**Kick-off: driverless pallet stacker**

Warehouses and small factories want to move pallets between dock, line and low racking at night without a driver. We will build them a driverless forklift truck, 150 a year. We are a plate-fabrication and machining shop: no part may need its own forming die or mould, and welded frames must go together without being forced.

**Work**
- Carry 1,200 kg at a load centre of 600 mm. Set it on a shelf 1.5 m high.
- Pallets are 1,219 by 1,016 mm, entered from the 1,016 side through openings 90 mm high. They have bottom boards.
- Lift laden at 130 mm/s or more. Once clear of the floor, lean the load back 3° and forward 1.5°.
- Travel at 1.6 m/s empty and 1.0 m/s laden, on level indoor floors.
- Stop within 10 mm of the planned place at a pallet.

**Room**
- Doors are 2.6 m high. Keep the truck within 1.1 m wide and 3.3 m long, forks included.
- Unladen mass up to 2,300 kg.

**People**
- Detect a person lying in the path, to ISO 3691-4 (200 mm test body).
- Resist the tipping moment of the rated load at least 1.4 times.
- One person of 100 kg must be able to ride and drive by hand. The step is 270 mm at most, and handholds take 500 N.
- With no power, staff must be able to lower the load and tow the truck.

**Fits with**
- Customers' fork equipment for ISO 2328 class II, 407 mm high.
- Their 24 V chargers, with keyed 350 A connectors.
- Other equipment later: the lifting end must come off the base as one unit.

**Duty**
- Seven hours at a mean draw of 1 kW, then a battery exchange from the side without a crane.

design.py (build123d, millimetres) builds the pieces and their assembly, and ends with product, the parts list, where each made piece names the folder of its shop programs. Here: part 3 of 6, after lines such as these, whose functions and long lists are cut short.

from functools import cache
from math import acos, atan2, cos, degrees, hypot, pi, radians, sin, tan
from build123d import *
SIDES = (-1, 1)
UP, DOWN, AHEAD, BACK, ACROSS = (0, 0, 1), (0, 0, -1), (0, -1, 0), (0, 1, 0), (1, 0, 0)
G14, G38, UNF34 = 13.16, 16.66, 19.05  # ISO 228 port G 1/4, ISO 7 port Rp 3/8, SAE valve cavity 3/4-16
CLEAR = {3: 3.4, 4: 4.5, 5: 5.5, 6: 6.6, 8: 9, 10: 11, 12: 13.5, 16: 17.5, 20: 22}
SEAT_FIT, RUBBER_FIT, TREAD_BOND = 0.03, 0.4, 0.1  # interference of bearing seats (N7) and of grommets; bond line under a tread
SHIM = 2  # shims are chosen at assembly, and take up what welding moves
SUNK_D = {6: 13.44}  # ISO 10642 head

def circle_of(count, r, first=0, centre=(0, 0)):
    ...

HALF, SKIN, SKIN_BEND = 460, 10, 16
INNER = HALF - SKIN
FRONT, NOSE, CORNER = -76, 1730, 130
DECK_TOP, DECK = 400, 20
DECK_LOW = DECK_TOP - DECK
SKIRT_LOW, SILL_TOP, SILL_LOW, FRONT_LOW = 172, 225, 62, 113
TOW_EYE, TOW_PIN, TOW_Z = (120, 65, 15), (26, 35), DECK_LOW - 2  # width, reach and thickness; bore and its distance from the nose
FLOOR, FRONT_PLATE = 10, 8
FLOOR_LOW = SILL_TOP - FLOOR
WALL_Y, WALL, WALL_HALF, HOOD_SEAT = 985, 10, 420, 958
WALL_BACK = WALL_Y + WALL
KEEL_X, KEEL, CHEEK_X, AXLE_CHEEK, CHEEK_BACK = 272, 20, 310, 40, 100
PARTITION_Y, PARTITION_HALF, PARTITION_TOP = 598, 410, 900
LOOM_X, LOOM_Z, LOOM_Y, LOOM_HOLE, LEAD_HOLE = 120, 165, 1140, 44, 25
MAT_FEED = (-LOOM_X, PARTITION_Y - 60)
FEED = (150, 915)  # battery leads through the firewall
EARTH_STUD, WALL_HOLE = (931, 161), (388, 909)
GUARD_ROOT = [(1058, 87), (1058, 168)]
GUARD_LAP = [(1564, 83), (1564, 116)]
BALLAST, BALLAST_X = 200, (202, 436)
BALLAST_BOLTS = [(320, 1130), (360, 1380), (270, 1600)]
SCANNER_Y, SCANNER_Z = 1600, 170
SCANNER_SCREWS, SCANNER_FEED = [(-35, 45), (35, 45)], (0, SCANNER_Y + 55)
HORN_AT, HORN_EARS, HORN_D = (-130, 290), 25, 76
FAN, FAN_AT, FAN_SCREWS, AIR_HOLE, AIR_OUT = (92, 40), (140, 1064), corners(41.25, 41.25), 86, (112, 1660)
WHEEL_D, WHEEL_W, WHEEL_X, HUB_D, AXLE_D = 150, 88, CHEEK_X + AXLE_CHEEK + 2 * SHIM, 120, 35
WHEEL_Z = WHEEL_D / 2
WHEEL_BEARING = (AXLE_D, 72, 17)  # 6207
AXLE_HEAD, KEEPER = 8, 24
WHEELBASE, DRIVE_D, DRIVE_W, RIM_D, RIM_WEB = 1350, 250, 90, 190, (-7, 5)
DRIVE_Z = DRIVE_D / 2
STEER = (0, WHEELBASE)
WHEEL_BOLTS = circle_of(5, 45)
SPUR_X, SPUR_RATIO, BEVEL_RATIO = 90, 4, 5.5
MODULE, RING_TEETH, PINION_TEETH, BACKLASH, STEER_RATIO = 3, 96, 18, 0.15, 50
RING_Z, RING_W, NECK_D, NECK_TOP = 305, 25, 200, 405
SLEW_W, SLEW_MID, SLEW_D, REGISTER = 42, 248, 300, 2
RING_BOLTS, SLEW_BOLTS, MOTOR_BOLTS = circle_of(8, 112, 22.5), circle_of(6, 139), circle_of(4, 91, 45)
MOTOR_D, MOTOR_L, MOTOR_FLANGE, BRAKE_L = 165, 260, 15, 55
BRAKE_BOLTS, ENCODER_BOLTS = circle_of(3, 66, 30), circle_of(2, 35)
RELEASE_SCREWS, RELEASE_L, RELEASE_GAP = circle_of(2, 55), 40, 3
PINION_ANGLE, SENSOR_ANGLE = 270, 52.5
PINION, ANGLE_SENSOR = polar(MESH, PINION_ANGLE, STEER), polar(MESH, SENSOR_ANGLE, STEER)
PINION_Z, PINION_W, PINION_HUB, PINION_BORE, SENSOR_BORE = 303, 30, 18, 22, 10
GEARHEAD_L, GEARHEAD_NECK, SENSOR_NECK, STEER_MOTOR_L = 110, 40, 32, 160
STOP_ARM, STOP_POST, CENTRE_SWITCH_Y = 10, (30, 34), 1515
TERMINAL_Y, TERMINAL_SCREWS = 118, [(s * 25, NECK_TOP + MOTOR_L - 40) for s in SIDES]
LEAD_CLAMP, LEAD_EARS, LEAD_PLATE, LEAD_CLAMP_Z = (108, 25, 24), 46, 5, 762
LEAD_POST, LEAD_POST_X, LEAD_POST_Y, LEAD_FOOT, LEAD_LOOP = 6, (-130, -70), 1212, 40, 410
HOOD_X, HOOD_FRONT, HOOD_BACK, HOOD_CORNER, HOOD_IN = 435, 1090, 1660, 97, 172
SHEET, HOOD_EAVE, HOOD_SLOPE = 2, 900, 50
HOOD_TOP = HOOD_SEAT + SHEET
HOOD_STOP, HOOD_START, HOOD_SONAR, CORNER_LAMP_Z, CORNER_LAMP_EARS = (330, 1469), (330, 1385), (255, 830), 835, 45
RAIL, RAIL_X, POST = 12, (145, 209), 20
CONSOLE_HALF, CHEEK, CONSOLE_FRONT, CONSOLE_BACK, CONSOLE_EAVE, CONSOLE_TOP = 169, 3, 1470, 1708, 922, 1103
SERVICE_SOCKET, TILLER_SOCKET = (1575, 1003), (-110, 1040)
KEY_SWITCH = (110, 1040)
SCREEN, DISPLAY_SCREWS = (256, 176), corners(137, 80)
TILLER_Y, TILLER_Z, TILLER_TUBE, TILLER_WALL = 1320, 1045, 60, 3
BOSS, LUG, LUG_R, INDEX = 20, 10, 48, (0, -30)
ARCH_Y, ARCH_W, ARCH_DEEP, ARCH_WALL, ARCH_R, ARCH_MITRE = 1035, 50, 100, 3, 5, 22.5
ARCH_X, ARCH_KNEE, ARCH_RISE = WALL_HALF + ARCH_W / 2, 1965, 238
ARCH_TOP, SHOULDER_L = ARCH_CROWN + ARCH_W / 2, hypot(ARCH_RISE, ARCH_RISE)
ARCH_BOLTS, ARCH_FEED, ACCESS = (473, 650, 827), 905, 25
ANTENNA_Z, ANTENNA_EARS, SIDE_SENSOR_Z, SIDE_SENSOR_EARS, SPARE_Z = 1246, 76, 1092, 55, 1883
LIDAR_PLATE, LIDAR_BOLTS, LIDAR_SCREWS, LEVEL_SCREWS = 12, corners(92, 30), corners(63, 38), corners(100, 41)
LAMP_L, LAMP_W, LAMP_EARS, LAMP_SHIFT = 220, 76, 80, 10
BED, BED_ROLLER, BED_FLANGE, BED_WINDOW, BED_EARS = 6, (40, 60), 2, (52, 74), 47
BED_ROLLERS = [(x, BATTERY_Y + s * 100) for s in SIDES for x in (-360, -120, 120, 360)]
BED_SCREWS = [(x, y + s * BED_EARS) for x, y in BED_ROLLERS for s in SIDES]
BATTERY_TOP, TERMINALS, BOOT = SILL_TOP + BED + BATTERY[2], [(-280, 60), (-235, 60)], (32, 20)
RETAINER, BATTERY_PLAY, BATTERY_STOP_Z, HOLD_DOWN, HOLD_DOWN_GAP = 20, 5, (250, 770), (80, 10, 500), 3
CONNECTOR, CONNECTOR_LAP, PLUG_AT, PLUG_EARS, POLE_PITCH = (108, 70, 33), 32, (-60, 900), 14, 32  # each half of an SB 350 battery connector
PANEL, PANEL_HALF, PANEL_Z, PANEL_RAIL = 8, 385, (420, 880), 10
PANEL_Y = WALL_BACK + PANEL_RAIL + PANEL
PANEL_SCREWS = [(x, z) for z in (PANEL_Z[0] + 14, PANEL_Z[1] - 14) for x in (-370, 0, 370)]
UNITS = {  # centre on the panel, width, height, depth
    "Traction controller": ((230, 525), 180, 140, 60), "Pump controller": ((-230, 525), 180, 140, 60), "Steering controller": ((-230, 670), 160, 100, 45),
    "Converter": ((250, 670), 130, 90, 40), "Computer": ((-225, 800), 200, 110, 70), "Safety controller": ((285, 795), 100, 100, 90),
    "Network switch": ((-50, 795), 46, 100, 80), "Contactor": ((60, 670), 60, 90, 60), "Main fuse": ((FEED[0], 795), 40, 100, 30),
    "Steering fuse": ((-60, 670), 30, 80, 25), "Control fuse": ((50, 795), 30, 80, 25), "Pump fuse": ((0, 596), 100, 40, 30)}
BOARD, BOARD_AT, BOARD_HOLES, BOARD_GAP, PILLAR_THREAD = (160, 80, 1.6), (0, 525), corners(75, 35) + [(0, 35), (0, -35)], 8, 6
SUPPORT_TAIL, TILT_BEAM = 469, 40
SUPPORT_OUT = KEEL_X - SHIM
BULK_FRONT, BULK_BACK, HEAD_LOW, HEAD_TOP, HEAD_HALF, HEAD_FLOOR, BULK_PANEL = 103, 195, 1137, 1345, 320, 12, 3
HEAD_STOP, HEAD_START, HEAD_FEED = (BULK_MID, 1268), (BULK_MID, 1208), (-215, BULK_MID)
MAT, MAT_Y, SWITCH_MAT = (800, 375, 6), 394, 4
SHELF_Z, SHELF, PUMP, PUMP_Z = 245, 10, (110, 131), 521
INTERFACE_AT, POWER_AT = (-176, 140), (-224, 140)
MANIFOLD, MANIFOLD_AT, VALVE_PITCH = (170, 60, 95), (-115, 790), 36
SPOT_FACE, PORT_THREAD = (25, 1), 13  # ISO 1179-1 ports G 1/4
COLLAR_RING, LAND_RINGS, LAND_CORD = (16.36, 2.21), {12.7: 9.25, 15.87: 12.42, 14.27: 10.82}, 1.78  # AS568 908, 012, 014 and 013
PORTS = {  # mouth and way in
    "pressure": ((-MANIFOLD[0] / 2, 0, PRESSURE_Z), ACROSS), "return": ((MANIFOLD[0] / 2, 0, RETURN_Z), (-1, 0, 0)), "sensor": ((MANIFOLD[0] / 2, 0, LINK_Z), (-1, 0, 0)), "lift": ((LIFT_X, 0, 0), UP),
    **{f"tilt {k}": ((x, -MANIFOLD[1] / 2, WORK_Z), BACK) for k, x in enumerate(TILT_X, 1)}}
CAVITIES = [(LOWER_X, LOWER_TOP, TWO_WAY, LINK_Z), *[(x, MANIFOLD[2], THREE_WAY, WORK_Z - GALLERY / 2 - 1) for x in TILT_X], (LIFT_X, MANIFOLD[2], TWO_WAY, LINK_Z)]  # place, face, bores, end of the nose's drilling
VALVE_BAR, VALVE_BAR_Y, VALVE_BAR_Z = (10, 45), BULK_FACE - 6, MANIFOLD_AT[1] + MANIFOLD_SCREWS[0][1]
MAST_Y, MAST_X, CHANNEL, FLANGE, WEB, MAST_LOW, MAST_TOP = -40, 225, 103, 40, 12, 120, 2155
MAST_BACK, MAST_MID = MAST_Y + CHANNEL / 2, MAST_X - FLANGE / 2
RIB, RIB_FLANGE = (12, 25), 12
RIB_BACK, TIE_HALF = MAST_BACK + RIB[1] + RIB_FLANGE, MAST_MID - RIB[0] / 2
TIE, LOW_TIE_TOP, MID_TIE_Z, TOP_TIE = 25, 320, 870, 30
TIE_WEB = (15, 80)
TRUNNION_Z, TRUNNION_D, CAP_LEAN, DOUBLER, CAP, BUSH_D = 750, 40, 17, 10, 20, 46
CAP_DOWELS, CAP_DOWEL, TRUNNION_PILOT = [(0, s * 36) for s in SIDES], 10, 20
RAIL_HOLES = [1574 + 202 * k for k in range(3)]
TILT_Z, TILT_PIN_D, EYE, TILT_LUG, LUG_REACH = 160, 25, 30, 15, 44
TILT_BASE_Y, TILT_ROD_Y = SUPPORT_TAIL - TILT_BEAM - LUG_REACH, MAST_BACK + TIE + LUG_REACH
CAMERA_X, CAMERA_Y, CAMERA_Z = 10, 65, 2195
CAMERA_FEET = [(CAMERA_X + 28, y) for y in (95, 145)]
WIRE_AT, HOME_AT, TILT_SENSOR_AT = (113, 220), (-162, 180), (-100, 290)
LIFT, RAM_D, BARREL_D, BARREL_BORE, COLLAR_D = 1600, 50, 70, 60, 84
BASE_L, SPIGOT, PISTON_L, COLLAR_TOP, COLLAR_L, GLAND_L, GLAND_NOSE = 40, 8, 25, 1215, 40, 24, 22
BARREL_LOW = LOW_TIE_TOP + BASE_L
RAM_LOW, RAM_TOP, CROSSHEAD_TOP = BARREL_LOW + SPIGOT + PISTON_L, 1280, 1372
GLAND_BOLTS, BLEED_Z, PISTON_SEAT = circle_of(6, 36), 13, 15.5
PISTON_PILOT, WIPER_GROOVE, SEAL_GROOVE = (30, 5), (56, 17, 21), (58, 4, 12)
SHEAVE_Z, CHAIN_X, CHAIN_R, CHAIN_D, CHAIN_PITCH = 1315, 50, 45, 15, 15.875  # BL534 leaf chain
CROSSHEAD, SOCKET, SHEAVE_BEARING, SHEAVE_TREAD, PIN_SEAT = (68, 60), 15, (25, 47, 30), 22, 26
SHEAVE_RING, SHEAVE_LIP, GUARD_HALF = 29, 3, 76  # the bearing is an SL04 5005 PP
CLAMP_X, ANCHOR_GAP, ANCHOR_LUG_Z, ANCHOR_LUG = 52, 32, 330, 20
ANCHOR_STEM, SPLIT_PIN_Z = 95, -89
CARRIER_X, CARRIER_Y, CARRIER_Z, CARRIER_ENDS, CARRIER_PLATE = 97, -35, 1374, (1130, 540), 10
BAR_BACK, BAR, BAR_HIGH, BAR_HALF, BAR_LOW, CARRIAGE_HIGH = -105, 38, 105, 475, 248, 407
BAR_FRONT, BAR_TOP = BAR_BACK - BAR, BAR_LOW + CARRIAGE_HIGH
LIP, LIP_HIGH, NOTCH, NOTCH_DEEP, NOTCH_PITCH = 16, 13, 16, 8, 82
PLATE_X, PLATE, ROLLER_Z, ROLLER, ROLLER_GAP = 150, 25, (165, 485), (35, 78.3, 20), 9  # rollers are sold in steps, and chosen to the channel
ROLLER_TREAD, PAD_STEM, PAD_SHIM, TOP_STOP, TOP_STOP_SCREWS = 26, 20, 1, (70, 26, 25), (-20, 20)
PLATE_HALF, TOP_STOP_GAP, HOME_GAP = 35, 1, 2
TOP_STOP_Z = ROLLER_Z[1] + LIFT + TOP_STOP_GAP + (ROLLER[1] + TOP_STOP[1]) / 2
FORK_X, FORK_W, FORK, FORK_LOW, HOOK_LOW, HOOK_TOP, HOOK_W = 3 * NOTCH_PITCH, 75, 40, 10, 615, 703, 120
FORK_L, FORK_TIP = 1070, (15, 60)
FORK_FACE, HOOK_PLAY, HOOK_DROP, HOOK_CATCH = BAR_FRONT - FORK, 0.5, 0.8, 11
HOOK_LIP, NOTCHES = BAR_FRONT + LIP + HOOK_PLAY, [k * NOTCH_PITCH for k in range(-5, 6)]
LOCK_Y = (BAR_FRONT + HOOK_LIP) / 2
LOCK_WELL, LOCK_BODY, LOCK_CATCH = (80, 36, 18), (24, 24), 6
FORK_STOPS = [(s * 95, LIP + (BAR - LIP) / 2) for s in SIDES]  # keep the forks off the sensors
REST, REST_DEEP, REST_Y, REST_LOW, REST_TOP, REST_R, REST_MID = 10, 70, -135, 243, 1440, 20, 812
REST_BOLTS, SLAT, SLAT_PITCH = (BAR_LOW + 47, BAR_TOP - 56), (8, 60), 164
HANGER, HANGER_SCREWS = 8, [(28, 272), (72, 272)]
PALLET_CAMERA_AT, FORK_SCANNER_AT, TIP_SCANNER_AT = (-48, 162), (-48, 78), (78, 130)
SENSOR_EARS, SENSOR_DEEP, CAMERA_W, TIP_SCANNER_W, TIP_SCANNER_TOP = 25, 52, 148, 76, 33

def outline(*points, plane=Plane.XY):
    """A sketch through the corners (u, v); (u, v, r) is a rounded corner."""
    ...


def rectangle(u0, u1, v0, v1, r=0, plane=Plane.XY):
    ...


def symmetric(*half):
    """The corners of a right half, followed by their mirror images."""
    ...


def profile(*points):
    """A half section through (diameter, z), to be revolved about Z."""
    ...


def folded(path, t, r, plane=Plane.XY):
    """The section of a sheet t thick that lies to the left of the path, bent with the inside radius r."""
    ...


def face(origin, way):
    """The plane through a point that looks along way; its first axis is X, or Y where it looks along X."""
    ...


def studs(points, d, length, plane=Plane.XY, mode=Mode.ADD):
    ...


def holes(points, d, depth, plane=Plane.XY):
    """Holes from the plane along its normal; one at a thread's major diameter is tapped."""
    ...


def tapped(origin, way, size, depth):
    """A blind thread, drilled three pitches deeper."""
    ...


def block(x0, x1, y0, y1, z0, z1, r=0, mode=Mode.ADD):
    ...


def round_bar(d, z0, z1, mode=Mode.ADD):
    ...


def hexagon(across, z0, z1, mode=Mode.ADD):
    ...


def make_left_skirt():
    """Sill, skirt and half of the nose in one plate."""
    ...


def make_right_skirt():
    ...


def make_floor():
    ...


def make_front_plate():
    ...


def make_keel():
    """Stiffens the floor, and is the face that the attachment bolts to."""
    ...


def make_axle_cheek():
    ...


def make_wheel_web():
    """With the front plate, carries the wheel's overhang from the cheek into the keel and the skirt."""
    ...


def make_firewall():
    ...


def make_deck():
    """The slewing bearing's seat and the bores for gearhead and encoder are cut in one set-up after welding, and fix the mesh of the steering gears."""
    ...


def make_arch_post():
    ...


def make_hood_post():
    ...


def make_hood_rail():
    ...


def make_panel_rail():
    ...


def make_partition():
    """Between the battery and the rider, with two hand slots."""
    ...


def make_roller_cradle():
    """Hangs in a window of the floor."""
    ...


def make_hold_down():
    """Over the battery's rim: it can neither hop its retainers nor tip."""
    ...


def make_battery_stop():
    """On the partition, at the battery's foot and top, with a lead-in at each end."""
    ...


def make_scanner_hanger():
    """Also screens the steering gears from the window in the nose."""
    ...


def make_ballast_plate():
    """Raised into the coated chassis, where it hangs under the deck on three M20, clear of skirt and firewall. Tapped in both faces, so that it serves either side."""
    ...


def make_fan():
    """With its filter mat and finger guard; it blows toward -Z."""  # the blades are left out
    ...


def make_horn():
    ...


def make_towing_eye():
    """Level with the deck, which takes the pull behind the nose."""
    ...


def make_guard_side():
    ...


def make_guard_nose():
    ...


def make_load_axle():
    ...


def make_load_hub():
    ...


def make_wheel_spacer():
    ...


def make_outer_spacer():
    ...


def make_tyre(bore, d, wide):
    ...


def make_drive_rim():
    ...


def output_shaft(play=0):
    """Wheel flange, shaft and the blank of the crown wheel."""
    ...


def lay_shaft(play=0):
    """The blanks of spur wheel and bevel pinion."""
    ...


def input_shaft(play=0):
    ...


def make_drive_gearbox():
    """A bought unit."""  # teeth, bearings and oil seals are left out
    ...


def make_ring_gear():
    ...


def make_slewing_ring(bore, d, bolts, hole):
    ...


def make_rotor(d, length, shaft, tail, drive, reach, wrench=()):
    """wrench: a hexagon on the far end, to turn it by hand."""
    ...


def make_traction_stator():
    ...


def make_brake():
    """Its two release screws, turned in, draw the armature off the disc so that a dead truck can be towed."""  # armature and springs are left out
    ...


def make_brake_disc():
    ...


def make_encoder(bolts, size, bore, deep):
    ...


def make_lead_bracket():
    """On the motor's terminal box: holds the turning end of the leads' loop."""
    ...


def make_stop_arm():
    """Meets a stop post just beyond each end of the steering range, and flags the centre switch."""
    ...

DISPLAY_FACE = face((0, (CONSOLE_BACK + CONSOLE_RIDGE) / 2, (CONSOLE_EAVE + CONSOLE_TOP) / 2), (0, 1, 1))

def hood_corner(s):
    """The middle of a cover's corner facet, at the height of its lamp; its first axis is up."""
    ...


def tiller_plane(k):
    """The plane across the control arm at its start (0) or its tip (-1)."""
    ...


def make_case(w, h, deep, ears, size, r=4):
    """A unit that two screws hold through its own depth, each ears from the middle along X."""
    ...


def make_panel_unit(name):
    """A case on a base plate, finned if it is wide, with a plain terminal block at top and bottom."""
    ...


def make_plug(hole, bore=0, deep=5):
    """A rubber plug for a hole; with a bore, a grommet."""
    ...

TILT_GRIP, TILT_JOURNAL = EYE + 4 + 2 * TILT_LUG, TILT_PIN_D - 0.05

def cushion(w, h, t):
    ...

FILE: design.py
def make_mat():
    with BuildPart() as mat:
        add(cushion(*MAT))
        with BuildSketch():
            with GridLocations(62, 32, 12, 11):
                SlotOverall(42, 14)
        extrude(amount=MAT[2], mode=Mode.SUBTRACT)
    return mat.part


# Mast

def flat_bar(w, h, length):
    with BuildPart() as bar:
        extrude(rectangle(-w / 2, w / 2, -h / 2, h / 2), length)
    return bar.part


def make_mast_rail():
    """A channel with its back on the axis, open to +Y."""
    with BuildPart() as rail:
        extrude(outline(*symmetric((CHANNEL / 2, 0), (CHANNEL / 2, FLANGE), (CHANNEL / 2 - WEB, FLANGE), (CHANNEL / 2 - WEB, WEB))), MAST_TOP - MAST_LOW)
        holes([(x, 0) for x in TOP_STOP_SCREWS], 10, WEB, face((0, 0, TOP_STOP_Z - MAST_LOW), BACK))
        holes([(0, 0)], TRUNNION_PILOT, WEB, face((0, 0, TRUNNION_Z - MAST_LOW), BACK))
        for s in SIDES:  # in both flanges, so that one rail serves either side
            for z in RAIL_HOLES:
                holes([(0, 0)], 6, 3, face((s * CHANNEL / 2, FLANGE / 2 + 4, z - MAST_LOW), (-s, 0, 0)))
    return rail.part


def make_top_stop():
    """Goes in after the carriage and keeps it in the mast; the ram ends its stroke just before the upper roller gets here."""
    with BuildPart() as stop:
        w, high, t = TOP_STOP
        block(-w / 2, w / 2, -high / 2, high / 2, 0, t)
        holes([(x, 0) for x in TOP_STOP_SCREWS], CLEAR[10], t)
    return stop.part


def make_rail_rib():
    return flat_bar(*RIB, MAST_TOP - MAST_LOW)


def make_rail_flange():
    return flat_bar(FLANGE, RIB_FLANGE, MAST_TOP - MAST_LOW)


def make_rail_stop():
    with BuildPart() as plate:
        extrude(rectangle(-FLANGE / 2, FLANGE / 2, MAST_Y - CHANNEL / 2, RIB_BACK, 3), 10)
    return plate.part


def make_lower_tie():
    with BuildPart() as tie:
        extrude(rectangle(-TIE_HALF, TIE_HALF, MAST_LOW, LOW_TIE_TOP), TIE)
        holes([HOME_AT], 12, TIE)
        holes([(WIRE_AT[0], WIRE_AT[1] + s * 32) for s in SIDES] + [(TILT_SENSOR_AT[0] + s * 22, TILT_SENSOR_AT[1]) for s in SIDES], 6, TIE)
    return tie.part


def make_cylinder_seat():
    with BuildPart() as seat:
        extrude(outline(*symmetric((BARREL_D / 2, MAST_BACK), (BARREL_D / 2, MAST_Y - BARREL_D / 2, 30))), 20)
        holes([(0, MAST_Y)], CLEAR[12], 20)
    return seat.part


def make_seat_gusset():
    with BuildPart() as gusset:
        top = LOW_TIE_TOP - 20
        extrude(outline((MAST_BACK, top), (MAST_Y - 15, top), (MAST_Y - 15, top - 15), (MAST_BACK - 12, top - 110), (MAST_BACK, top - 110)), 10)
    return gusset.part


def make_middle_tie():
    """Cradles the lift cylinder and anchors the chains."""
    with BuildPart() as tie:
        extrude(outline(*symmetric((68, MAST_Y + 1), (68, MAST_BACK, 8), (TIE_HALF, MAST_BACK), (TIE_HALF, MAST_BACK + RIB[1]))), TIE)
        holes([(0, MAST_Y)], BARREL_D, TIE)
        holes([(s * CHAIN_X, MAST_Y + CHAIN_R) for s in SIDES], CLEAR[16], TIE)
        for s in SIDES:
            tapped((s * CLAMP_X, MAST_Y + 1, TIE / 2), BACK, 8, 18)
    return tie.part


def make_tie_web():
    """Stands on the middle tie against the pull of the chains."""
    return flat_bar(*TIE_WEB, 2 * TIE_HALF)


def make_cylinder_clamp():
    with BuildPart() as clamp:
        round_bar(BARREL_D + 18, 0, TIE)
        block(-64, 64, -13, 0, 0, TIE, 2)
        block(-70, 70, -1, 70, 0, TIE, mode=Mode.SUBTRACT)
        holes([(0, 0)], BARREL_D, TIE)
        holes([(s * CLAMP_X, TIE / 2) for s in SIDES], CLEAR[8], 13, Plane.XZ)
    return clamp.part


def make_top_tie():
    with BuildPart() as tie:
        extrude(outline(*symmetric((MAST_X, RIB_BACK), (MAST_X, 128, 8), (150, 170, 8))), TOP_TIE)
        holes(CAMERA_FEET, 6, TOP_TIE)
    return tie.part


def make_top_gusset():
    with BuildPart() as gusset:
        extrude(outline(*symmetric((112, 2072, 20), (148, 1995, 8), (MAST_X, 1995), (MAST_X, MAST_TOP - TOP_TIE))), 12)
    return gusset.part


def carrier_screws(z):
    return [(CARRIER_Y + s * 14, z) for s in SIDES]


def make_carrier_post():
    with BuildPart() as post:
        z, foot, back = CARRIER_ENDS[0], MID_TIE_Z + TIE, MAST_BACK + RIB[1]
        extrude(outline((MAST_BACK - 10, foot), (back - TIE_WEB[0], foot), (back - TIE_WEB[0], foot + TIE_WEB[1]), (back, foot + TIE_WEB[1]), (back, z + 25, 8),
                        (CARRIER_Y - 28, z + 25, 8), (CARRIER_Y - 28, z - 25, 8), (MAST_BACK - 10, z - 80, 20)), CARRIER_PLATE)
        holes(carrier_screws(z), 5, CARRIER_PLATE)
    return post.part


def make_carrier_arm():
    with BuildPart() as arm:
        z = CARRIER_ENDS[1]
        extrude(outline((BAR_BACK, z + 15), (CARRIER_Y - 28, z - 25, 8), (CARRIER_Y + 28, z - 25, 8), (CARRIER_Y + 28, z + 25, 8), (BAR_BACK, z + 70)), CARRIER_PLATE)
        holes(carrier_screws(z), 5, CARRIER_PLATE)
    return arm.part


def make_carrier_end():
    with BuildPart() as end:
        add(make_case(46, 50, 26, 14, CLEAR[5]))
        block(-9, 9, -25, 25, 6, 20, mode=Mode.SUBTRACT)
    return end.part


def make_camera_bracket():
    with BuildPart() as bracket:
        extrude(folded([(CAMERA_X, CAMERA_Z + 32), (CAMERA_X, MAST_TOP), (CAMERA_X + 42, MAST_TOP)], 3, 3, Plane.XZ.offset(-165)), 165 - CAMERA_Y + 25)
        holes(CAMERA_FEET, CLEAR[6], 3, Plane.XY.offset(MAST_TOP))
        holes([(CAMERA_Y, CAMERA_Z + s * 18) for s in SIDES], CLEAR[4], 3, Plane.YZ.offset(CAMERA_X))
    return bracket.part


# Lift cylinder

def make_cylinder_base():
    with BuildPart() as base:
        d, top = BARREL_BORE - 0.3, BASE_L + SPIGOT
        revolve(profile((0, 0), (BARREL_D - 1, 0), (BARREL_D, 0.5), (BARREL_D, BASE_L), (d, BASE_L), (d, top - 1), (d - 2, top), (0, top)), Axis.Z)
        tapped((0, 0, 0), UP, 12, 18)
        tapped((0, BARREL_D / 2, 22), AHEAD, G38, 13)
        holes([(0, 0)], 7, 21, face((0, BARREL_D / 2, 22), AHEAD))
        holes([(0, 15)], 7, top - 22, Plane.XY.offset(22))
    return base.part


BARREL_L = COLLAR_TOP - COLLAR_L + SPIGOT - BARREL_LOW


def make_cylinder_barrel():
    with BuildPart() as barrel:
        round_bar(BARREL_D, 0, BARREL_L)
        round_bar(BARREL_BORE, 0, BARREL_L, Mode.SUBTRACT)
    return barrel.part


def make_cylinder_collar():
    """Its bore and the gland's threads are cut after welding, true to the barrel's honed bore."""
    with BuildPart() as collar:
        revolve(profile((BARREL_D + 0.3, 0), (COLLAR_D - 2, 0), (COLLAR_D, 1), (COLLAR_D, COLLAR_L), (BARREL_BORE + 1.5, COLLAR_L), (BARREL_BORE, COLLAR_L - 2), (BARREL_BORE, SPIGOT), (BARREL_D + 0.3, SPIGOT)), Axis.Z)
        for p in GLAND_BOLTS:
            tapped((*p, COLLAR_L), DOWN, 6, 14)
        tapped((0, COLLAR_D / 2, BLEED_Z), AHEAD, 6, 7)
        holes([(0, 0)], 2.5, 14, face((0, COLLAR_D / 2, BLEED_Z), AHEAD))
    return collar.part


def make_bleed_nipple():
    """Seats on the small hole at the bottom of its thread."""
    with BuildPart() as nipple:
        revolve(profile((0, -10), (4, -10), (4, -6), (6, -6), (6, 2), (5, 2), (5, 14), (0, 14)), Axis.Z)
        hexagon(8, 2, 7)
    return nipple.part


def make_gland():
    """Guides the ram; grooves for the O-ring, the rod seal and the wiper, whose lip stands out through the relieved mouth."""
    with BuildPart() as gland:
        nose, bore, mouth = BARREL_BORE - 0.06, RAM_D + 0.12, RAM_D + 3
        (wiper, wiper_low, wiper_top), (seal, seal_low, seal_top) = WIPER_GROOVE, SEAL_GROOVE
        revolve(profile((bore + 1, -GLAND_NOSE), (nose - 2, -GLAND_NOSE), (nose, 1 - GLAND_NOSE), (nose, -13), (55.2, -13), (55.2, -9), (nose, -9), (nose, 0), (COLLAR_D, 0), (COLLAR_D, GLAND_L - 1), (COLLAR_D - 2, GLAND_L),
                        (mouth, GLAND_L), (mouth, wiper_top), (wiper, wiper_top), (wiper, wiper_low), (bore, wiper_low), (bore, seal_top), (seal, seal_top), (seal, seal_low), (bore, seal_low), (bore, 0.5 - GLAND_NOSE)), Axis.Z)
        holes(GLAND_BOLTS, CLEAR[6], GLAND_L)
    return gland.part


def make_rod_wiper():
    with BuildPart() as wiper:
        d, low, top = WIPER_GROOVE
        revolve(profile((RAM_D - 0.4, low + 0.1), (d + 0.4, low + 0.1), (d + 0.4, top - 0.1), (RAM_D + 2.6, top - 0.1), (RAM_D + 1.2, low + 8), (RAM_D - 0.4, low + 8)), Axis.Z)
    return wiper.part


def make_lift_ram():
    with BuildPart() as ram:
        length = RAM_TOP - RAM_LOW
        revolve(profile((0, 0), (RAM_D, 0), (RAM_D, length - 5), (RAM_D - 3, length), (0, length)), Axis.Z)  # lead-in for the seals
        round_bar(PISTON_PILOT[0], 0, PISTON_PILOT[1] + 1, Mode.SUBTRACT)
        tapped((0, 0, 0), UP, 12, 28)
        tapped((0, 0, length), DOWN, 12, 24)
    return ram.part


def make_lift_piston():
    """Guides the ram's foot and ends its stroke at the gland; a pilot centres it on the ram, and oil passes through three holes."""
    with BuildPart() as piston:
        d, pilot, top = BARREL_BORE - 0.3, PISTON_PILOT[0] - 0.04, PISTON_L + PISTON_PILOT[1]
        revolve(profile((26, 2), (42, 2), (42, 0), (d - 2, 0), (d, 1), (d, PISTON_L - 1), (d - 2, PISTON_L), (pilot, PISTON_L), (pilot, top - 0.5), (pilot - 1, top),
                        (CLEAR[12], top), (CLEAR[12], PISTON_SEAT), (26, PISTON_SEAT)), Axis.Z)
        holes(circle_of(3, 26.5, 90), 3.5, PISTON_L)
    return piston.part


def make_crosshead():
    with BuildPart() as head:
        (w, deep), high = CROSSHEAD, CROSSHEAD_TOP - RAM_TOP
        block(-w / 2, w / 2, -deep / 2, deep / 2, -SOCKET, high)
        round_bar(RAM_D + 0.2, -SOCKET, 0, Mode.SUBTRACT)
        round_bar(CLEAR[12], 0, high, Mode.SUBTRACT)
        holes([(0, SHEAVE_Z - RAM_TOP)], SHEAVE_BEARING[0], w, Plane.YZ.offset(-w / 2))
    return head.part


SHEAVE_GAP = CHAIN_X - SHEAVE_BEARING[2] / 2 - CROSSHEAD[0] / 2


def make_sheave_pin():
    with BuildPart() as pin:
        d, end = SHEAVE_BEARING[0], SHEAVE_GAP + SHEAVE_BEARING[2]
        revolve(profile((0, -PIN_SEAT), (d - 1, -PIN_SEAT), (d + 0.05, 1 - PIN_SEAT), (d + 0.05, 0), (31, 0), (31, SHEAVE_GAP), (d, SHEAVE_GAP), (d, end), (23.9, end), (23.9, end + 1.3), (d, end + 1.3), (d, end + 4.5), (d - 1, end + 5), (0, end + 5)), Axis.Z)  # DIN 471 groove
    return pin.part


def make_sheave():
    with BuildPart() as sheave:
        seat, wide, tread, rim = SHEAVE_BEARING[1] - SEAT_FIT, SHEAVE_BEARING[2], 2 * CHAIN_R - CHAIN_D - 0.5, 2 * CHAIN_R
        a, b, shoulder, lip = (wide - SHEAVE_TREAD) / 2, (wide + SHEAVE_TREAD) / 2, (wide + SHEAVE_RING) / 2, SHEAVE_BEARING[1] - 5
        revolve(profile((seat + 1, a - 3), (rim, a - 3), (rim, a), (tread, a), (tread, b), (rim, b), (rim, shoulder + SHEAVE_LIP), (lip, shoulder + SHEAVE_LIP), (lip, shoulder), (seat, shoulder), (seat, a - 2.5)), Axis.Z)
    return sheave.part


def make_chain_guard():
    """Keeps the chains on their sheaves, and the pins in their seats."""
    with BuildPart() as guard:
        extrude(folded(symmetric((GUARD_HALF, -70), (GUARD_HALF, 3)), 3, 3, Plane.XZ), CROSSHEAD[1] / 2, both=True)
        holes([(0, 0)], CLEAR[12], 3)
    return guard.part


def make_chain_anchor():
    """Threaded stem and slotted head, with the first links of the chain."""
    with BuildPart() as anchor:
        round_bar(16, -ANCHOR_STEM, 0)
        holes([(0, SPLIT_PIN_Z)], 4, 16, Plane.XZ.offset(-8))
        block(-12, 12, -10, 10, 0, 34, 2)
        pins = [(0, 25 + k * CHAIN_PITCH) for k in range(5)]
        studs(pins, 6, 20, Plane.YZ.offset(-10))
        studs(pins[:1], 6, 30, Plane.YZ.offset(-15))
        for k, (_, z) in enumerate(pins[:-1]):
            with BuildSketch(*[Plane.YZ.offset(x) for x in (-8.7, -6.2, -3.7, -1.2, 1.3, 3.8, 6.3)[k % 2::2]]):
                with Locations((0, z + CHAIN_PITCH / 2)):
                    Rectangle(10, CHAIN_PITCH)
                with Locations((0, z), (0, z + CHAIN_PITCH)):
                    Circle(CHAIN_D / 2)
            extrude(amount=2.4)
    return anchor.part


def make_split_pin():
    """As set in a stem of 16: its eye on one side, its legs spread on the other."""
    with BuildPart() as pin:
        round_bar(3.7, -9.5, 9.5)
        block(-1.8, 1.8, -5, 5, -10, -8.1)
        studs([(0, 11.8)], 7.4, 3.6, Plane.YZ.offset(-1.8))
        holes([(0, 11.8)], 3.7, 3.6, Plane.YZ.offset(-1.8))
    return pin.part


# Carriage, forks and backrest

def fork_bar(notches):
    """Lip up; the lower bar is turned over."""
    with BuildPart() as bar:
        block(-BAR_HALF, BAR_HALF, 0, BAR, -BAR_HIGH, 0)
        block(-BAR_HALF, BAR_HALF, LIP, BAR, -LIP_HIGH, 0, mode=Mode.SUBTRACT)
        for x in notches:
            block(x - NOTCH / 2, x + NOTCH / 2, 0, LIP, -NOTCH_DEEP, 0, mode=Mode.SUBTRACT)
    return bar.part


def make_upper_bar():
    with BuildPart() as bar:
        add(fork_bar(NOTCHES))
        for p in FORK_STOPS:
            tapped((*p, -LIP_HIGH), DOWN, 8, 18)
        for s in SIDES:
            tapped((s * BAR_HALF, BAR / 2, REST_BOLTS[1] - BAR_TOP), (-s, 0, 0), 12, 24)
    return bar.part


def make_lower_bar():
    with BuildPart() as bar:
        add(fork_bar([]))
        for s in SIDES:
            tapped((s * BAR_HALF, BAR / 2, BAR_LOW - REST_BOLTS[0]), (-s, 0, 0), 12, 24)
        for x, z in HANGER_SCREWS:
            tapped((-x, BAR, BAR_LOW - z), AHEAD, 8, 16)
    return bar.part


def make_carriage_plate():
    with BuildPart() as plate:
        extrude(outline((BAR_BACK, BAR_LOW - 30, 20), (MAST_Y - PLATE_HALF, MAST_LOW + 8, 15), (MAST_Y + PLATE_HALF, MAST_LOW + 8, 20), (MAST_Y + PLATE_HALF, BAR_TOP - 70, 30), (BAR_BACK, BAR_TOP - LIP_HIGH - 6)), PLATE)
        holes([(MAST_Y, z) for z in ROLLER_Z], ROLLER[0] + 0.3, PLATE)
    return plate.part


STUB_END = ROLLER_GAP + ROLLER[2] + 4.6


def make_roller_stub():
    with BuildPart() as stub:
        d, end = ROLLER[0], ROLLER_GAP + ROLLER[2]
        revolve(profile((0, -PLATE + 4), (d - 2, -PLATE + 4), (d, -PLATE + 5), (d, 0), (45, 0), (45, ROLLER_GAP), (d, ROLLER_GAP), (d, end), (33, end), (33, end + 1.6), (d, end + 1.6),
                        (d, STUB_END - 0.5), (d - 1, STUB_END), (PAD_STEM, STUB_END), (PAD_STEM, STUB_END - 12), (0, STUB_END - 12)), Axis.Z)  # DIN 471 groove
    return stub.part

def make_roller_tyre():
    """The outer ring of a mast roller, as wide as the rail's track; it stands out over the circlip and the side pad."""
    with BuildPart() as tyre:
        with Locations((0, 0, 1.5)):
            add(outer_ring(*ROLLER[:2], ROLLER_TREAD))
    return tyre.part


def make_side_pad():
    """Shimmed to the rail's web, which also keeps it in its stub."""
    with BuildPart() as pad:
        t, d = MAST_X - WEB - PLATE_X - PLATE - STUB_END - PAD_SHIM - 0.3, PAD_STEM + 0.1
        revolve(profile((0, -11), (d - 1, -11), (d, -10), (d, 0), (34, 0), (34, t - 1), (32, t), (0, t)), Axis.Z)
    return pad.part


def make_anchor_lug():
    with BuildPart() as lug:
        extrude(outline((-14, BAR_BACK), (14, BAR_BACK), (14, MAST_Y - CHAIN_R + 18, 8), (-14, MAST_Y - CHAIN_R + 18, 8)), ANCHOR_LUG)
        holes([(0, MAST_Y - CHAIN_R)], 16.5, ANCHOR_LUG)
    return lug.part


def make_fork():
    """Made to order with its hooks, since its shank hangs further under the carriage than ISO 2328 type A or B: bent hot from bar, quenched and tempered, and proof tested to ISO 2330."""
    with BuildPart() as fork:
        tip, top = FORK_FACE - FORK_L, FORK_LOW + FORK
        extrude(outline((BAR_FRONT, HOOK_LOW), (FORK_FACE, HOOK_LOW), (FORK_FACE, top, 22), (tip, top, 4), (tip, top - 12, 4), (FORK_FACE - 300, FORK_LOW), (BAR_FRONT, FORK_LOW, 55)), FORK_W)
        side, length = FORK_TIP
        extrude(outline((BAR_FRONT, 0), (tip + length, 0, 60), (tip, side, 10), (tip, FORK_W - side, 10), (tip + length, FORK_W, 60), (BAR_FRONT, FORK_W), plane=Plane.XZ), HOOK_LOW, dir=BACK, mode=Mode.INTERSECT)
    return fork.part


def make_fork_hook():
    with BuildPart() as hook:
        front, back, catch = FORK_FACE - 3, BAR_BACK - 3, BAR_TOP - HOOK_CATCH
        extrude(outline((front, HOOK_LOW), (BAR_FRONT, HOOK_LOW), (BAR_FRONT, BAR_TOP), (HOOK_LIP, BAR_TOP), (HOOK_LIP, catch), (back, catch), (back, HOOK_TOP), (front, HOOK_TOP), plane=Plane.YZ), HOOK_W / 2, both=True)
        holes([(0, LOCK_Y)], 16, HOOK_TOP - BAR_TOP, Plane.XY.offset(BAR_TOP))
        (w, deep, sunk), (size, length) = LOCK_WELL, LOCK_BODY
        block(-w / 2, w / 2, LOCK_Y - deep / 2, LOCK_Y + deep / 2, HOOK_TOP - sunk, HOOK_TOP, deep / 2 - 1, Mode.SUBTRACT)
        holes([(0, LOCK_Y)], size, length, Plane.XY.offset(HOOK_TOP - sunk - length))
    return hook.part


def make_lower_hook():
    with BuildPart() as hook:
        back, low, step, top = BAR_BACK - 5, BAR_LOW - 26, BAR_LOW - HOOK_DROP, BAR_LOW + 10
        extrude(outline((BAR_FRONT, low), (back, low), (back, top), (HOOK_LIP, top), (HOOK_LIP, step), (BAR_FRONT, step), plane=Plane.YZ), 30, both=True)
    return hook.part


def make_lock_body():
    """The threaded sleeve of the fork's indexing plunger, with the spring inside."""
    with BuildPart() as body:
        size, length = LOCK_BODY
        round_bar(size, 3 - length, 0)
        hexagon(19, 0, 5)
        round_bar(NOTCH - 0.4, 3 - length, -2, Mode.SUBTRACT)
        round_bar(8.1, -2, 5, Mode.SUBTRACT)
    return body.part


def make_fork_lock():
    """Its knob lies in the hook's well; two fingers lift the pin out of the notch."""
    with BuildPart() as plunger:
        top, d = LOCK_WELL[2], NOTCH - 0.5
        tip = BAR_TOP - LOCK_CATCH - HOOK_TOP + top
        revolve(profile((0, tip), (d - 2, tip), (d, tip + 1), (d, -12), (8, -12), (8, 5), (14, 5), (14, top - 7), (28, top - 5), (28, top - 1), (26, top), (0, top)), Axis.Z)
    return plunger.part


def make_backrest():
    with BuildPart() as hoop:
        x = BAR_HALF + REST
        extrude(folded(symmetric((x, REST_LOW), (x, REST_TOP)), REST, REST_R - REST / 2, Plane.XZ), REST_DEEP / 2, both=True)
        holes([(BAR_FRONT + BAR / 2 - REST_Y, z) for z in REST_BOLTS], CLEAR[12], 2 * x, Plane.YZ.offset(-x))
    return hoop.part


def make_backrest_rung():
    return flat_bar(SLAT[1], REST, 2 * BAR_HALF)


def make_backrest_slat():
    return flat_bar(*SLAT, REST_TOP - REST - REST_MID - REST)


LOW_SENSORS = (PALLET_CAMERA_AT, FORK_SCANNER_AT, TIP_SCANNER_AT)
LOW_SENSOR_SCREWS = [(x + s * SENSOR_EARS, z) for x, z in LOW_SENSORS for s in SIDES]


def make_sensor_hanger():
    with BuildPart() as plate:
        extrude(outline((-120, 66, 4), (116, 66, 4), (116, 196, 4), (84, 196, 6), (84, 284, 4), (16, 284, 4), (16, 196, 6), (-120, 196, 4)), HANGER)
        holes(HANGER_SCREWS, CLEAR[8], HANGER)
        holes(LOW_SENSOR_SCREWS, CLEAR[5], HANGER)
        holes([PALLET_CAMERA_AT, FORK_SCANNER_AT, TIP_SCANNER_AT], 12.5, HANGER)
    return plate.part


def make_low_sensor(w, below, above, screws=(), window=0):
    """A metal case that is screwed on from behind; Z points along the forks. screws: those of its lids."""
    with BuildPart() as case:
        block(-w / 2, w / 2, -below, above, 0, SENSOR_DEEP)
        fillet(case.edges().filter_by(Axis.Y).group_by(Axis.Z)[-1], 4)
        holes([(s * SENSOR_EARS, 0) for s in SIDES], 5, 12)
        for point, way in screws:
            holes([(0, 0)], 4, 10, face(point, way).offset(-10))
        if window:
            block(-window / 2, window / 2, -window / 3, window / 3, SENSOR_DEEP - 2, SENSOR_DEEP, mode=Mode.SUBTRACT)
    return case.part


# Standard parts

HEAD_D = {3: 5.5, 4: 7, 5: 8.5, 6: 10, 8: 13, 10: 16, 12: 18, 16: 24, 20: 30}
SOCKET_KEY = {3: 2.5, 4: 3, 5: 4, 6: 5, 8: 6, 10: 8, 12: 10, 16: 14}
DOME = {4: (7.6, 2.2), 5: (9.5, 2.75), 6: (10.5, 3.3), 8: (14, 4.4), 12: (21, 6.6)}
HEX_HIGH = {8: 5.3, 10: 6.4, 12: 7.5, 16: 10, 20: 12.5}


@cache
def cap_screw(size, length):
    with BuildPart() as screw:
        revolve(profile((0, -length), (size, -length), (size, 0), (HEAD_D[size], 0), (HEAD_D[size], 0.9 * size), (HEAD_D[size] - 0.2 * size, size), (0, size)), Axis.Z)
        hexagon(SOCKET_KEY[size], 0.45 * size, size, Mode.SUBTRACT)
    return screw.part


@cache
def button_screw(size, length):
    d, high = DOME[size]
    with BuildPart() as screw:
        revolve(profile((0, -length), (size, -length), (size, 0), (d, 0), (d, 0.15 * high), (0.8 * d, 0.65 * high), (0.5 * d, high), (0, high)), Axis.Z)
        hexagon(0.6 * size, 0.4 * high, high, Mode.SUBTRACT)
    return screw.part


@cache
def hex_bolt(size, length):
    with BuildPart() as bolt:
        round_bar(size, -length, 0)
        hexagon(HEAD_D[size], 0, HEX_HIGH[size])
    return bolt.part


@cache
def nut(size, across, high):
    with BuildPart() as piece:
        hexagon(across, 0, high)
        round_bar(size, 0, high, Mode.SUBTRACT)
    return piece.part


@cache
def lock_nut(size, across, high, collar):
    """With a nylon insert in its collar."""
    with BuildPart() as piece:
        hexagon(across, 0, high)
        round_bar(0.9 * across, high, high + collar)
        round_bar(size, 0, high + collar, Mode.SUBTRACT)
    return piece.part


@cache
def ring(bore, d, wide):
    """A seal, washer or pin, from z = 0."""
    with BuildPart() as piece:
        round_bar(d, 0, wide)
        if bore:
            round_bar(bore, 0, wide, Mode.SUBTRACT)
    return piece.part


def circlip(bore, d, t):
    with BuildPart() as clip:
        add(ring(bore, d, t))
        block(0, d, -1.5, 1.5, 0, t, mode=Mode.SUBTRACT)
    return clip.part


def sunk_screw(size, length):
    with BuildPart() as screw:
        revolve(profile((0, -length), (size, -length), (size, (size - SUNK_D[size]) / 2), (SUNK_D[size], 0), (0, 0)), Axis.Z)
        hexagon(4, -2.5, 0, Mode.SUBTRACT)
    return screw.part


def inner_ring(bore, d, wide):
    with BuildPart() as race:
        land = bore + 0.32 * (d - bore)
        revolve(profile((bore + 2, 0), (land, 0), (land, wide), (bore + 2, wide), (bore, wide - 1), (bore, 1)), Axis.Z)
    return race.part


def outer_ring(bore, d, wide):
    with BuildPart() as race:
        land = bore + 0.32 * (d - bore) + 0.1
        revolve(profile((land, 0), (d - 2, 0), (d, 1), (d, wide - 1), (d - 2, wide), (land, wide)), Axis.Z)
    return race.part


def make_o_ring(bore, cord):
    with BuildPart() as seal:
        Torus((bore + cord) / 2, cord / 2)
    return seal.part


# Places

def at(point, way=UP):
    return face(point, way).location


def level(z, x=0, y=0):
    return Location((x, y, z))


def upright(x):
    """For a plate drawn in (y, z); its thickness runs from x toward +x."""
    return Plane.YZ.offset(x).location


def uprights(x, t):
    return [upright(-x - t), upright(x)]


def across(y, x=0, z=0):
    """For a plate drawn in (x, z); its thickness runs from y toward the forks."""
    return at((x, y, z), AHEAD)


def outward(x, points):
    """On both sides, at (y, z), with Z pointing away from the middle; a negative x points inward."""
    return [at((s * abs(x), y, z), (s if x > 0 else -s, 0, 0)) for s in SIDES for y, z in points]


def on(place, points, z=0):
    return [place * Location((u, v, z)) for u, v in points]


def pair(ears):
    return [(s * ears, 0) for s in SIDES]


def mirrored(points):
    return [(s * x, y) for s in SIDES for x, y in points]


def flipped(z, t):
    """A plate t thick that lies on z, turned over for the right side and as drawn for the left."""
    return [level(z + t) * Rot(0, 180, 0), level(z)]


if __name__ == "__main__":
    steer = level(0, *STEER)
    axle = at((*STEER, DRIVE_Z), ACROSS)
    motor = steer * level(NECK_TOP)
    brake = motor * level(MOTOR_L)
    gearhead = level(DECK_TOP, *PINION)
    steer_motor = gearhead * level(GEARHEAD_L)
    pinion_turn, sensor_turn = (Rot(0, 0, a + 180 + 180 / PINION_TEETH) for a in (PINION_ANGLE, SENSOR_ANGLE))
    steer_pinion, sensor_pinion = level(PINION_Z, *PINION) * pinion_turn, level(PINION_Z, *ANGLE_SENSOR) * sensor_turn
    angle_sensor = level(DECK_TOP, *ANGLE_SENSOR)
    pinion_end, sensor_end = (at((*p, PINION_Z), DOWN) for p in (PINION, ANGLE_SENSOR))
    lead_clamps = [across(WHEELBASE + TERMINAL_Y, 0, LEAD_CLAMP_Z), across(LEAD_POST_Y, 0, LEAD_CLAMP_Z)]
    fans = [at((x, y, DECK_LOW), DOWN) for x, y in mirrored([FAN_AT])]
    wheels = [(0, WHEEL_Z)]
    wheel_bearings = [outward(x, wheels)[k] for k in (0, 1) for x in (WHEEL_X, WHEEL_X + WHEEL_W - WHEEL_BEARING[2])]
    tiller = level(TILLER_Z, 0, TILLER_Y)
    tiller_tip = tiller * tiller_plane(-1).location
    lug_x = TILLER_TUBE / 2 + BOSS
    shoulders = [Plane((s * ARCH_X, ARCH_Y, ARCH_KNEE), x_dir=(s, 0, 1), z_dir=(-s, 0, 1)).location for s in SIDES]
    lamps = [p * Plane((ARCH_W / 2, 0, SHOULDER_L / 2 + LAMP_SHIFT), x_dir=UP, z_dir=ACROSS).location for p in shoulders]
    lidar = level(ARCH_TOP + LIDAR_PLATE, 0, ARCH_Y)
    antenna = at((-ARCH_X, ARCH_Y - ARCH_DEEP / 2, ANTENNA_Z), AHEAD) * Rot(0, 0, 90)
    side_sensor = at((-ARCH_X, ARCH_Y + ARCH_DEEP / 2, SIDE_SENSOR_Z), BACK) * Rot(0, 0, 90)
    on_panel = lambda name: at((UNITS[name][0][0], PANEL_Y, UNITS[name][0][1]), BACK) * make_panel_unit(name)
    board = at((BOARD_AT[0], PANEL_Y + BOARD_GAP, BOARD_AT[1]), BACK)
    connector = across(WALL_Y, *PLUG_AT)
    hood_stops, hood_starts = ([level(HOOD_TOP, x, y) for x, y in mirrored([p])] for p in (HOOD_STOP, HOOD_START))
    stops, starts = hood_stops + outward(HEAD_HALF, [HEAD_STOP]), hood_starts + outward(HEAD_HALF, [HEAD_START])
    sonars = [at((x, HOOD_BACK, z), BACK) for x, z in mirrored([HOOD_SONAR])]
    sockets = outward(CONSOLE_HALF, [SERVICE_SOCKET]) + [across(CONSOLE_FRONT, *TILLER_SOCKET)]
    key_switch = across(CONSOLE_FRONT, *KEY_SWITCH)
    walls = [SHEET, SHEET, BULK_PANEL, BULK_PANEL] * 2 + [SHEET, SHEET, CHEEK, CHEEK, SHEET, SHEET]
    corner_lamps = [hood_corner(s).location for s in SIDES]
    grommets = [across(WALL_Y, x, LOOM_Z) for x, _ in pair(LOOM_X)] + [across(WALL_Y, *FEED)] + [level(DECK_TOP, x, LOOM_Y) for x, _ in pair(LOOM_X)]
    loom_straps = [at((x, SUPPORT_TAIL - TILT_BEAM / 2, FRONT_LOW), DOWN) for x, _ in pair(LOOM_X)]
    lead_grommets = [at((*MAT_FEED, FLOOR_LOW), DOWN), level(DECK_TOP, *SCANNER_FEED), at((*HEAD_FEED, HEAD_LOW), DOWN)] + outward(POST - WALL_HALF, [(ARCH_Y, ARCH_FEED)])
    bezel_holes = on(DISPLAY_FACE.location, DISPLAY_SCREWS) + [p for lamp in corner_lamps for p in on(lamp, pair(CORNER_LAMP_EARS))]
    lamp_holes = [p for lamp in lamps for p in on(lamp, pair(LAMP_EARS))]
    pump = level(PUMP_Z, *PUMP)
    valve_y = VALVE_BAR_Y - VALVE_BAR[0] - MANIFOLD[1] / 2
    manifold = level(MANIFOLD_AT[1], MANIFOLD_AT[0], valve_y)
    valves = [manifold * level(top, x) for x, top, _, _ in CAVITIES]
    spot_faces = {name: manifold * at(mouth, tuple(-Vector(way))) * level(-SPOT_FACE[1]) for name, (mouth, way) in PORTS.items()}
    elbows = [spot_faces["pressure"]] + [spot_faces[f"tilt {k}"] * Rot(0, 0, 180) for k in (1, 2)]
    unions, pressure_sensor = [spot_faces["lift"], spot_faces["return"]], spot_faces["sensor"]
    interfaces = [level(SHELF_Z + SHELF, *p) for p in (INTERFACE_AT, POWER_AT)]
    interface, power = (p * Rot(0, 0, 90) for p in interfaces)
    trunnions = [(MAST_Y, TRUNNION_Z)]
    tilt_cylinder = at((0, TILT_BASE_Y, TILT_Z), AHEAD)
    tilt_pins = [at((-TILT_GRIP / 2, y, TILT_Z), ACROSS) * Rot(0, 0, a) for y, a in ((TILT_BASE_Y, 180), (TILT_ROD_Y, 0))]
    caps = [p * level(0, *trunnions[0]) * Rot(0, 0, CAP_LEAN) for p in uprights(SUPPORT_OUT + DOUBLER, CAP)]
    cylinder = lambda z: level(z, 0, MAST_Y)
    sheaves, sheave_x = [(MAST_Y, SHEAVE_Z)], CHAIN_X - SHEAVE_BEARING[2] / 2
    rollers, roller_x = [(MAST_Y, z) for z in ROLLER_Z], PLATE_X + PLATE + ROLLER_GAP
    anchors = [(level(z, s * CHAIN_X, y), t) for y, z, t in ((MAST_Y + CHAIN_R, MID_TIE_Z, TIE), (MAST_Y - CHAIN_R, ANCHOR_LUG_Z, ANCHOR_LUG)) for s in SIDES]
    carrier_side = CARRIER_X + 13
    carrier_ends = [at((s * carrier_side, CARRIER_Y, z), (-s, 0, 0)) for s, z in zip(SIDES, CARRIER_ENDS)]
    draw_wire = across(MAST_BACK, *WIRE_AT) * Rot(0, 0, 90)
    tilt_sensor = at((TILT_SENSOR_AT[0], MAST_BACK + TIE, TILT_SENSOR_AT[1]), BACK)
    camera = at((CAMERA_X, CAMERA_Y, CAMERA_Z), (-1, 0, 0)) * Rot(0, 0, 90)
    forks = [x for x, _ in pair(FORK_X)]
    fork_locks = [level(HOOK_TOP - LOCK_WELL[2], x, LOCK_Y) for x in forks]
    pallet_camera, tip_scanner = across(BAR_BACK, *PALLET_CAMERA_AT), across(BAR_BACK, *TIP_SCANNER_AT)
    optic_y = BAR_BACK - SENSOR_DEEP / 2

    def many(places, piece):
        return [place * piece for place in places]

    def land_rings(places, bore):
        d, _, depth = bore
        return many([p * level(-depth) for p in places], make_o_ring(LAND_RINGS[d], LAND_CORD))

    assembly = Compound(children=[
        make_left_skirt(),  # Left skirt-1
        make_right_skirt(),  # Right skirt-1
        level(FLOOR_LOW) * make_floor(),  # Floor-1
        *many([across(FRONT + FRONT_PLATE, x) for x in (-INNER, KEEL_X)], make_front_plate()),  # Front plate
        *many(uprights(KEEL_X, KEEL), make_keel()),  # Keel
        *many(uprights(CHEEK_X, AXLE_CHEEK), make_axle_cheek()),  # Axle cheek
        *many([across(CHEEK_BACK + WALL, x) for x in (-INNER, KEEL_X + KEEL)], make_wheel_web()),  # Wheel web
        across(WALL_BACK) * make_firewall(),  # Firewall-1
        level(DECK_LOW) * make_deck(),  # Deck-1
        *many(uprights(WALL_HALF - POST, POST), make_arch_post()),  # Arch post
        *many(uprights(CONSOLE_HALF, POST), make_hood_post()),  # Hood post
        *many(flipped(HOOD_SEAT - RAIL, RAIL), make_hood_rail()),  # Hood rail
        *many([across(WALL_BACK + PANEL_RAIL, 0, z) for _, z in PANEL_SCREWS[::3]], make_panel_rail()),  # Panel rail
        across(PARTITION_Y) * make_partition(),  # Partition-1
        *many(on(level(SILL_TOP), BED_ROLLERS), make_roller_cradle()),  # Roller cradle
        *many([at((x, y - BED_ROLLER[1] / 2, SILL_TOP + BED - BED_ROLLER[0] / 2), BACK) for x, y in BED_ROLLERS], ring(12, *BED_ROLLER)),  # Battery roller
        *many(on(level(SILL_TOP + BED_FLANGE), BED_SCREWS), button_screw(5, 12)),  # Cradle screw
        *many([level(z) for z in BATTERY_STOP_Z], make_battery_stop()),  # Battery stop
        *many([at((-HOLD_DOWN[2] / 2, y, BATTERY_TOP + HOLD_DOWN_GAP + HOLD_DOWN[1] / 2), ACROSS) for y in (PARTITION_Y + HOLD_DOWN[0] / 2, WALL_Y - HOLD_DOWN[0] / 2)], make_hold_down()),  # Hold down
        across(SCANNER_Y) * make_scanner_hanger(),  # Scanner hanger-1
        *many(flipped(DECK_LOW - BALLAST, BALLAST), make_ballast_plate()),  # Ballast plate
        *many(on(level(DECK_TOP), mirrored(BALLAST_BOLTS)), hex_bolt(20, 50)),  # Ballast bolt
        *many(fans, make_fan()),  # Fan
        *many([p for fan in fans for p in on(fan, FAN_SCREWS, FAN[1])], cap_screw(4, 50)),  # Fan screw
        at((HORN_AT[0], SCANNER_Y, HORN_AT[1]), BACK) * make_horn(),  # Horn-1
        *many(on(across(SCANNER_Y - WALL, *HORN_AT), pair(HORN_EARS)), cap_screw(5, 20)),  # Horn screw
        *many(uprights(INNER - SKIN, SKIN), make_guard_side()),  # Guard side
        make_guard_nose(),  # Guard nose-1
        level(TOW_Z) * make_towing_eye(),  # Towing eye-1
        *many(outward(HALF, GUARD_ROOT + GUARD_LAP), button_screw(8, 20)),  # Guard screw
        *many(outward(HALF, [EARTH_STUD]), hex_bolt(10, 10)),  # Earth stud
        *many(grommets, make_plug(LOOM_HOLE, LOOM_HOLE - 6, WALL)),  # Grommet
        *many(lead_grommets, make_plug(LEAD_HOLE, LEAD_HOLE - 6, WALL)),  # Lead grommet

        *many(outward(CHEEK_X, wheels), make_load_axle()),  # Load axle
        *many(outward(AXLE_HEAD - CHEEK_X, [(KEEPER, WHEEL_Z)]), cap_screw(6, 20)),  # Keeper screw
        *many(outward(WHEEL_X, wheels), make_load_hub()),  # Load hub
        *many(outward(WHEEL_X, wheels), make_tyre(HUB_D + TREAD_BOND, WHEEL_D, WHEEL_W)),  # Load tyre
        *many(wheel_bearings, inner_ring(*WHEEL_BEARING)),  # Wheel bearing inner
        *many(wheel_bearings, outer_ring(*WHEEL_BEARING)),  # Wheel bearing outer
        *many([p * level(z) for p in outward(CHEEK_X + AXLE_CHEEK, wheels) for z in (0, SHIM)], ring(AXLE_D + 0.1, 45, SHIM)),  # Wheel shim
        *many(outward(WHEEL_X + WHEEL_BEARING[2], wheels), make_wheel_spacer()),  # Wheel spacer
        *many(outward(WHEEL_X + WHEEL_W, wheels), make_outer_spacer()),  # Outer spacer

        steer * make_drive_gearbox(),  # Drive gearbox-1
        axle * output_shaft(),  # Gearbox output-1
        steer * level(0, SPUR_X) * lay_shaft(),  # Gearbox layshaft-1
        steer * input_shaft(),  # Gearbox input-1
        axle * make_drive_rim(),  # Drive rim-1
        axle * level(-DRIVE_W / 2) * make_tyre(RIM_D + TREAD_BOND, DRIVE_D, DRIVE_W),  # Drive tyre-1
        *many([p * Rot(180, 0, 0) for p in on(axle, WHEEL_BOLTS, RIM_WEB[0])], hex_bolt(12, 25)),  # Wheel bolt
        steer * level(RING_Z) * make_ring_gear(),  # Ring gear-1
        steer * level(RING_Z + RING_W) * make_slewing_ring(NECK_D, SLEW_MID, RING_BOLTS, CLEAR[10]),  # Slewing inner ring-1
        steer * level(DECK_LOW + REGISTER - SLEW_W) * make_slewing_ring(SLEW_MID + 0.2, SLEW_D - 0.08, SLEW_BOLTS, 10),  # Slewing outer ring-1
        *many(on(steer, RING_BOLTS, RING_Z + RING_W + SLEW_W), cap_screw(10, 80)),  # Ring bolt
        *many(on(steer, SLEW_BOLTS, DECK_TOP), cap_screw(10, 45)),  # Slewing bolt
        motor * make_traction_stator(),  # Traction stator-1
        motor * make_rotor(MOTOR_D, MOTOR_L, 25, BRAKE_L + 25, 17, 35),  # Traction rotor-1
        motor * level(MOTOR_FLANGE) * make_stop_arm(),  # Stop arm-1
        *many(on(motor, MOTOR_BOLTS[:2], MOTOR_FLANGE + STOP_ARM) + on(motor, MOTOR_BOLTS[2:], MOTOR_FLANGE), cap_screw(8, 35)),  # Motor bolt
        brake * make_brake(),  # Brake-1
        brake * make_brake_disc(),  # Brake disc-1
        *many(on(brake, RELEASE_SCREWS, BRAKE_L + RELEASE_GAP), cap_screw(6, RELEASE_L)),  # Release screw
        *many(on(brake, BRAKE_BOLTS, BRAKE_L), cap_screw(6, 65)),  # Brake bolt
        brake * level(BRAKE_L) * make_encoder(ENCODER_BOLTS, 4, 25.1, 26),  # Speed encoder-1
        *many(on(brake, ENCODER_BOLTS, BRAKE_L + 4), cap_screw(4, 12)),  # Encoder screw
        across(WHEELBASE + TERMINAL_Y + LEAD_PLATE) * make_lead_bracket(),  # Lead bracket-1
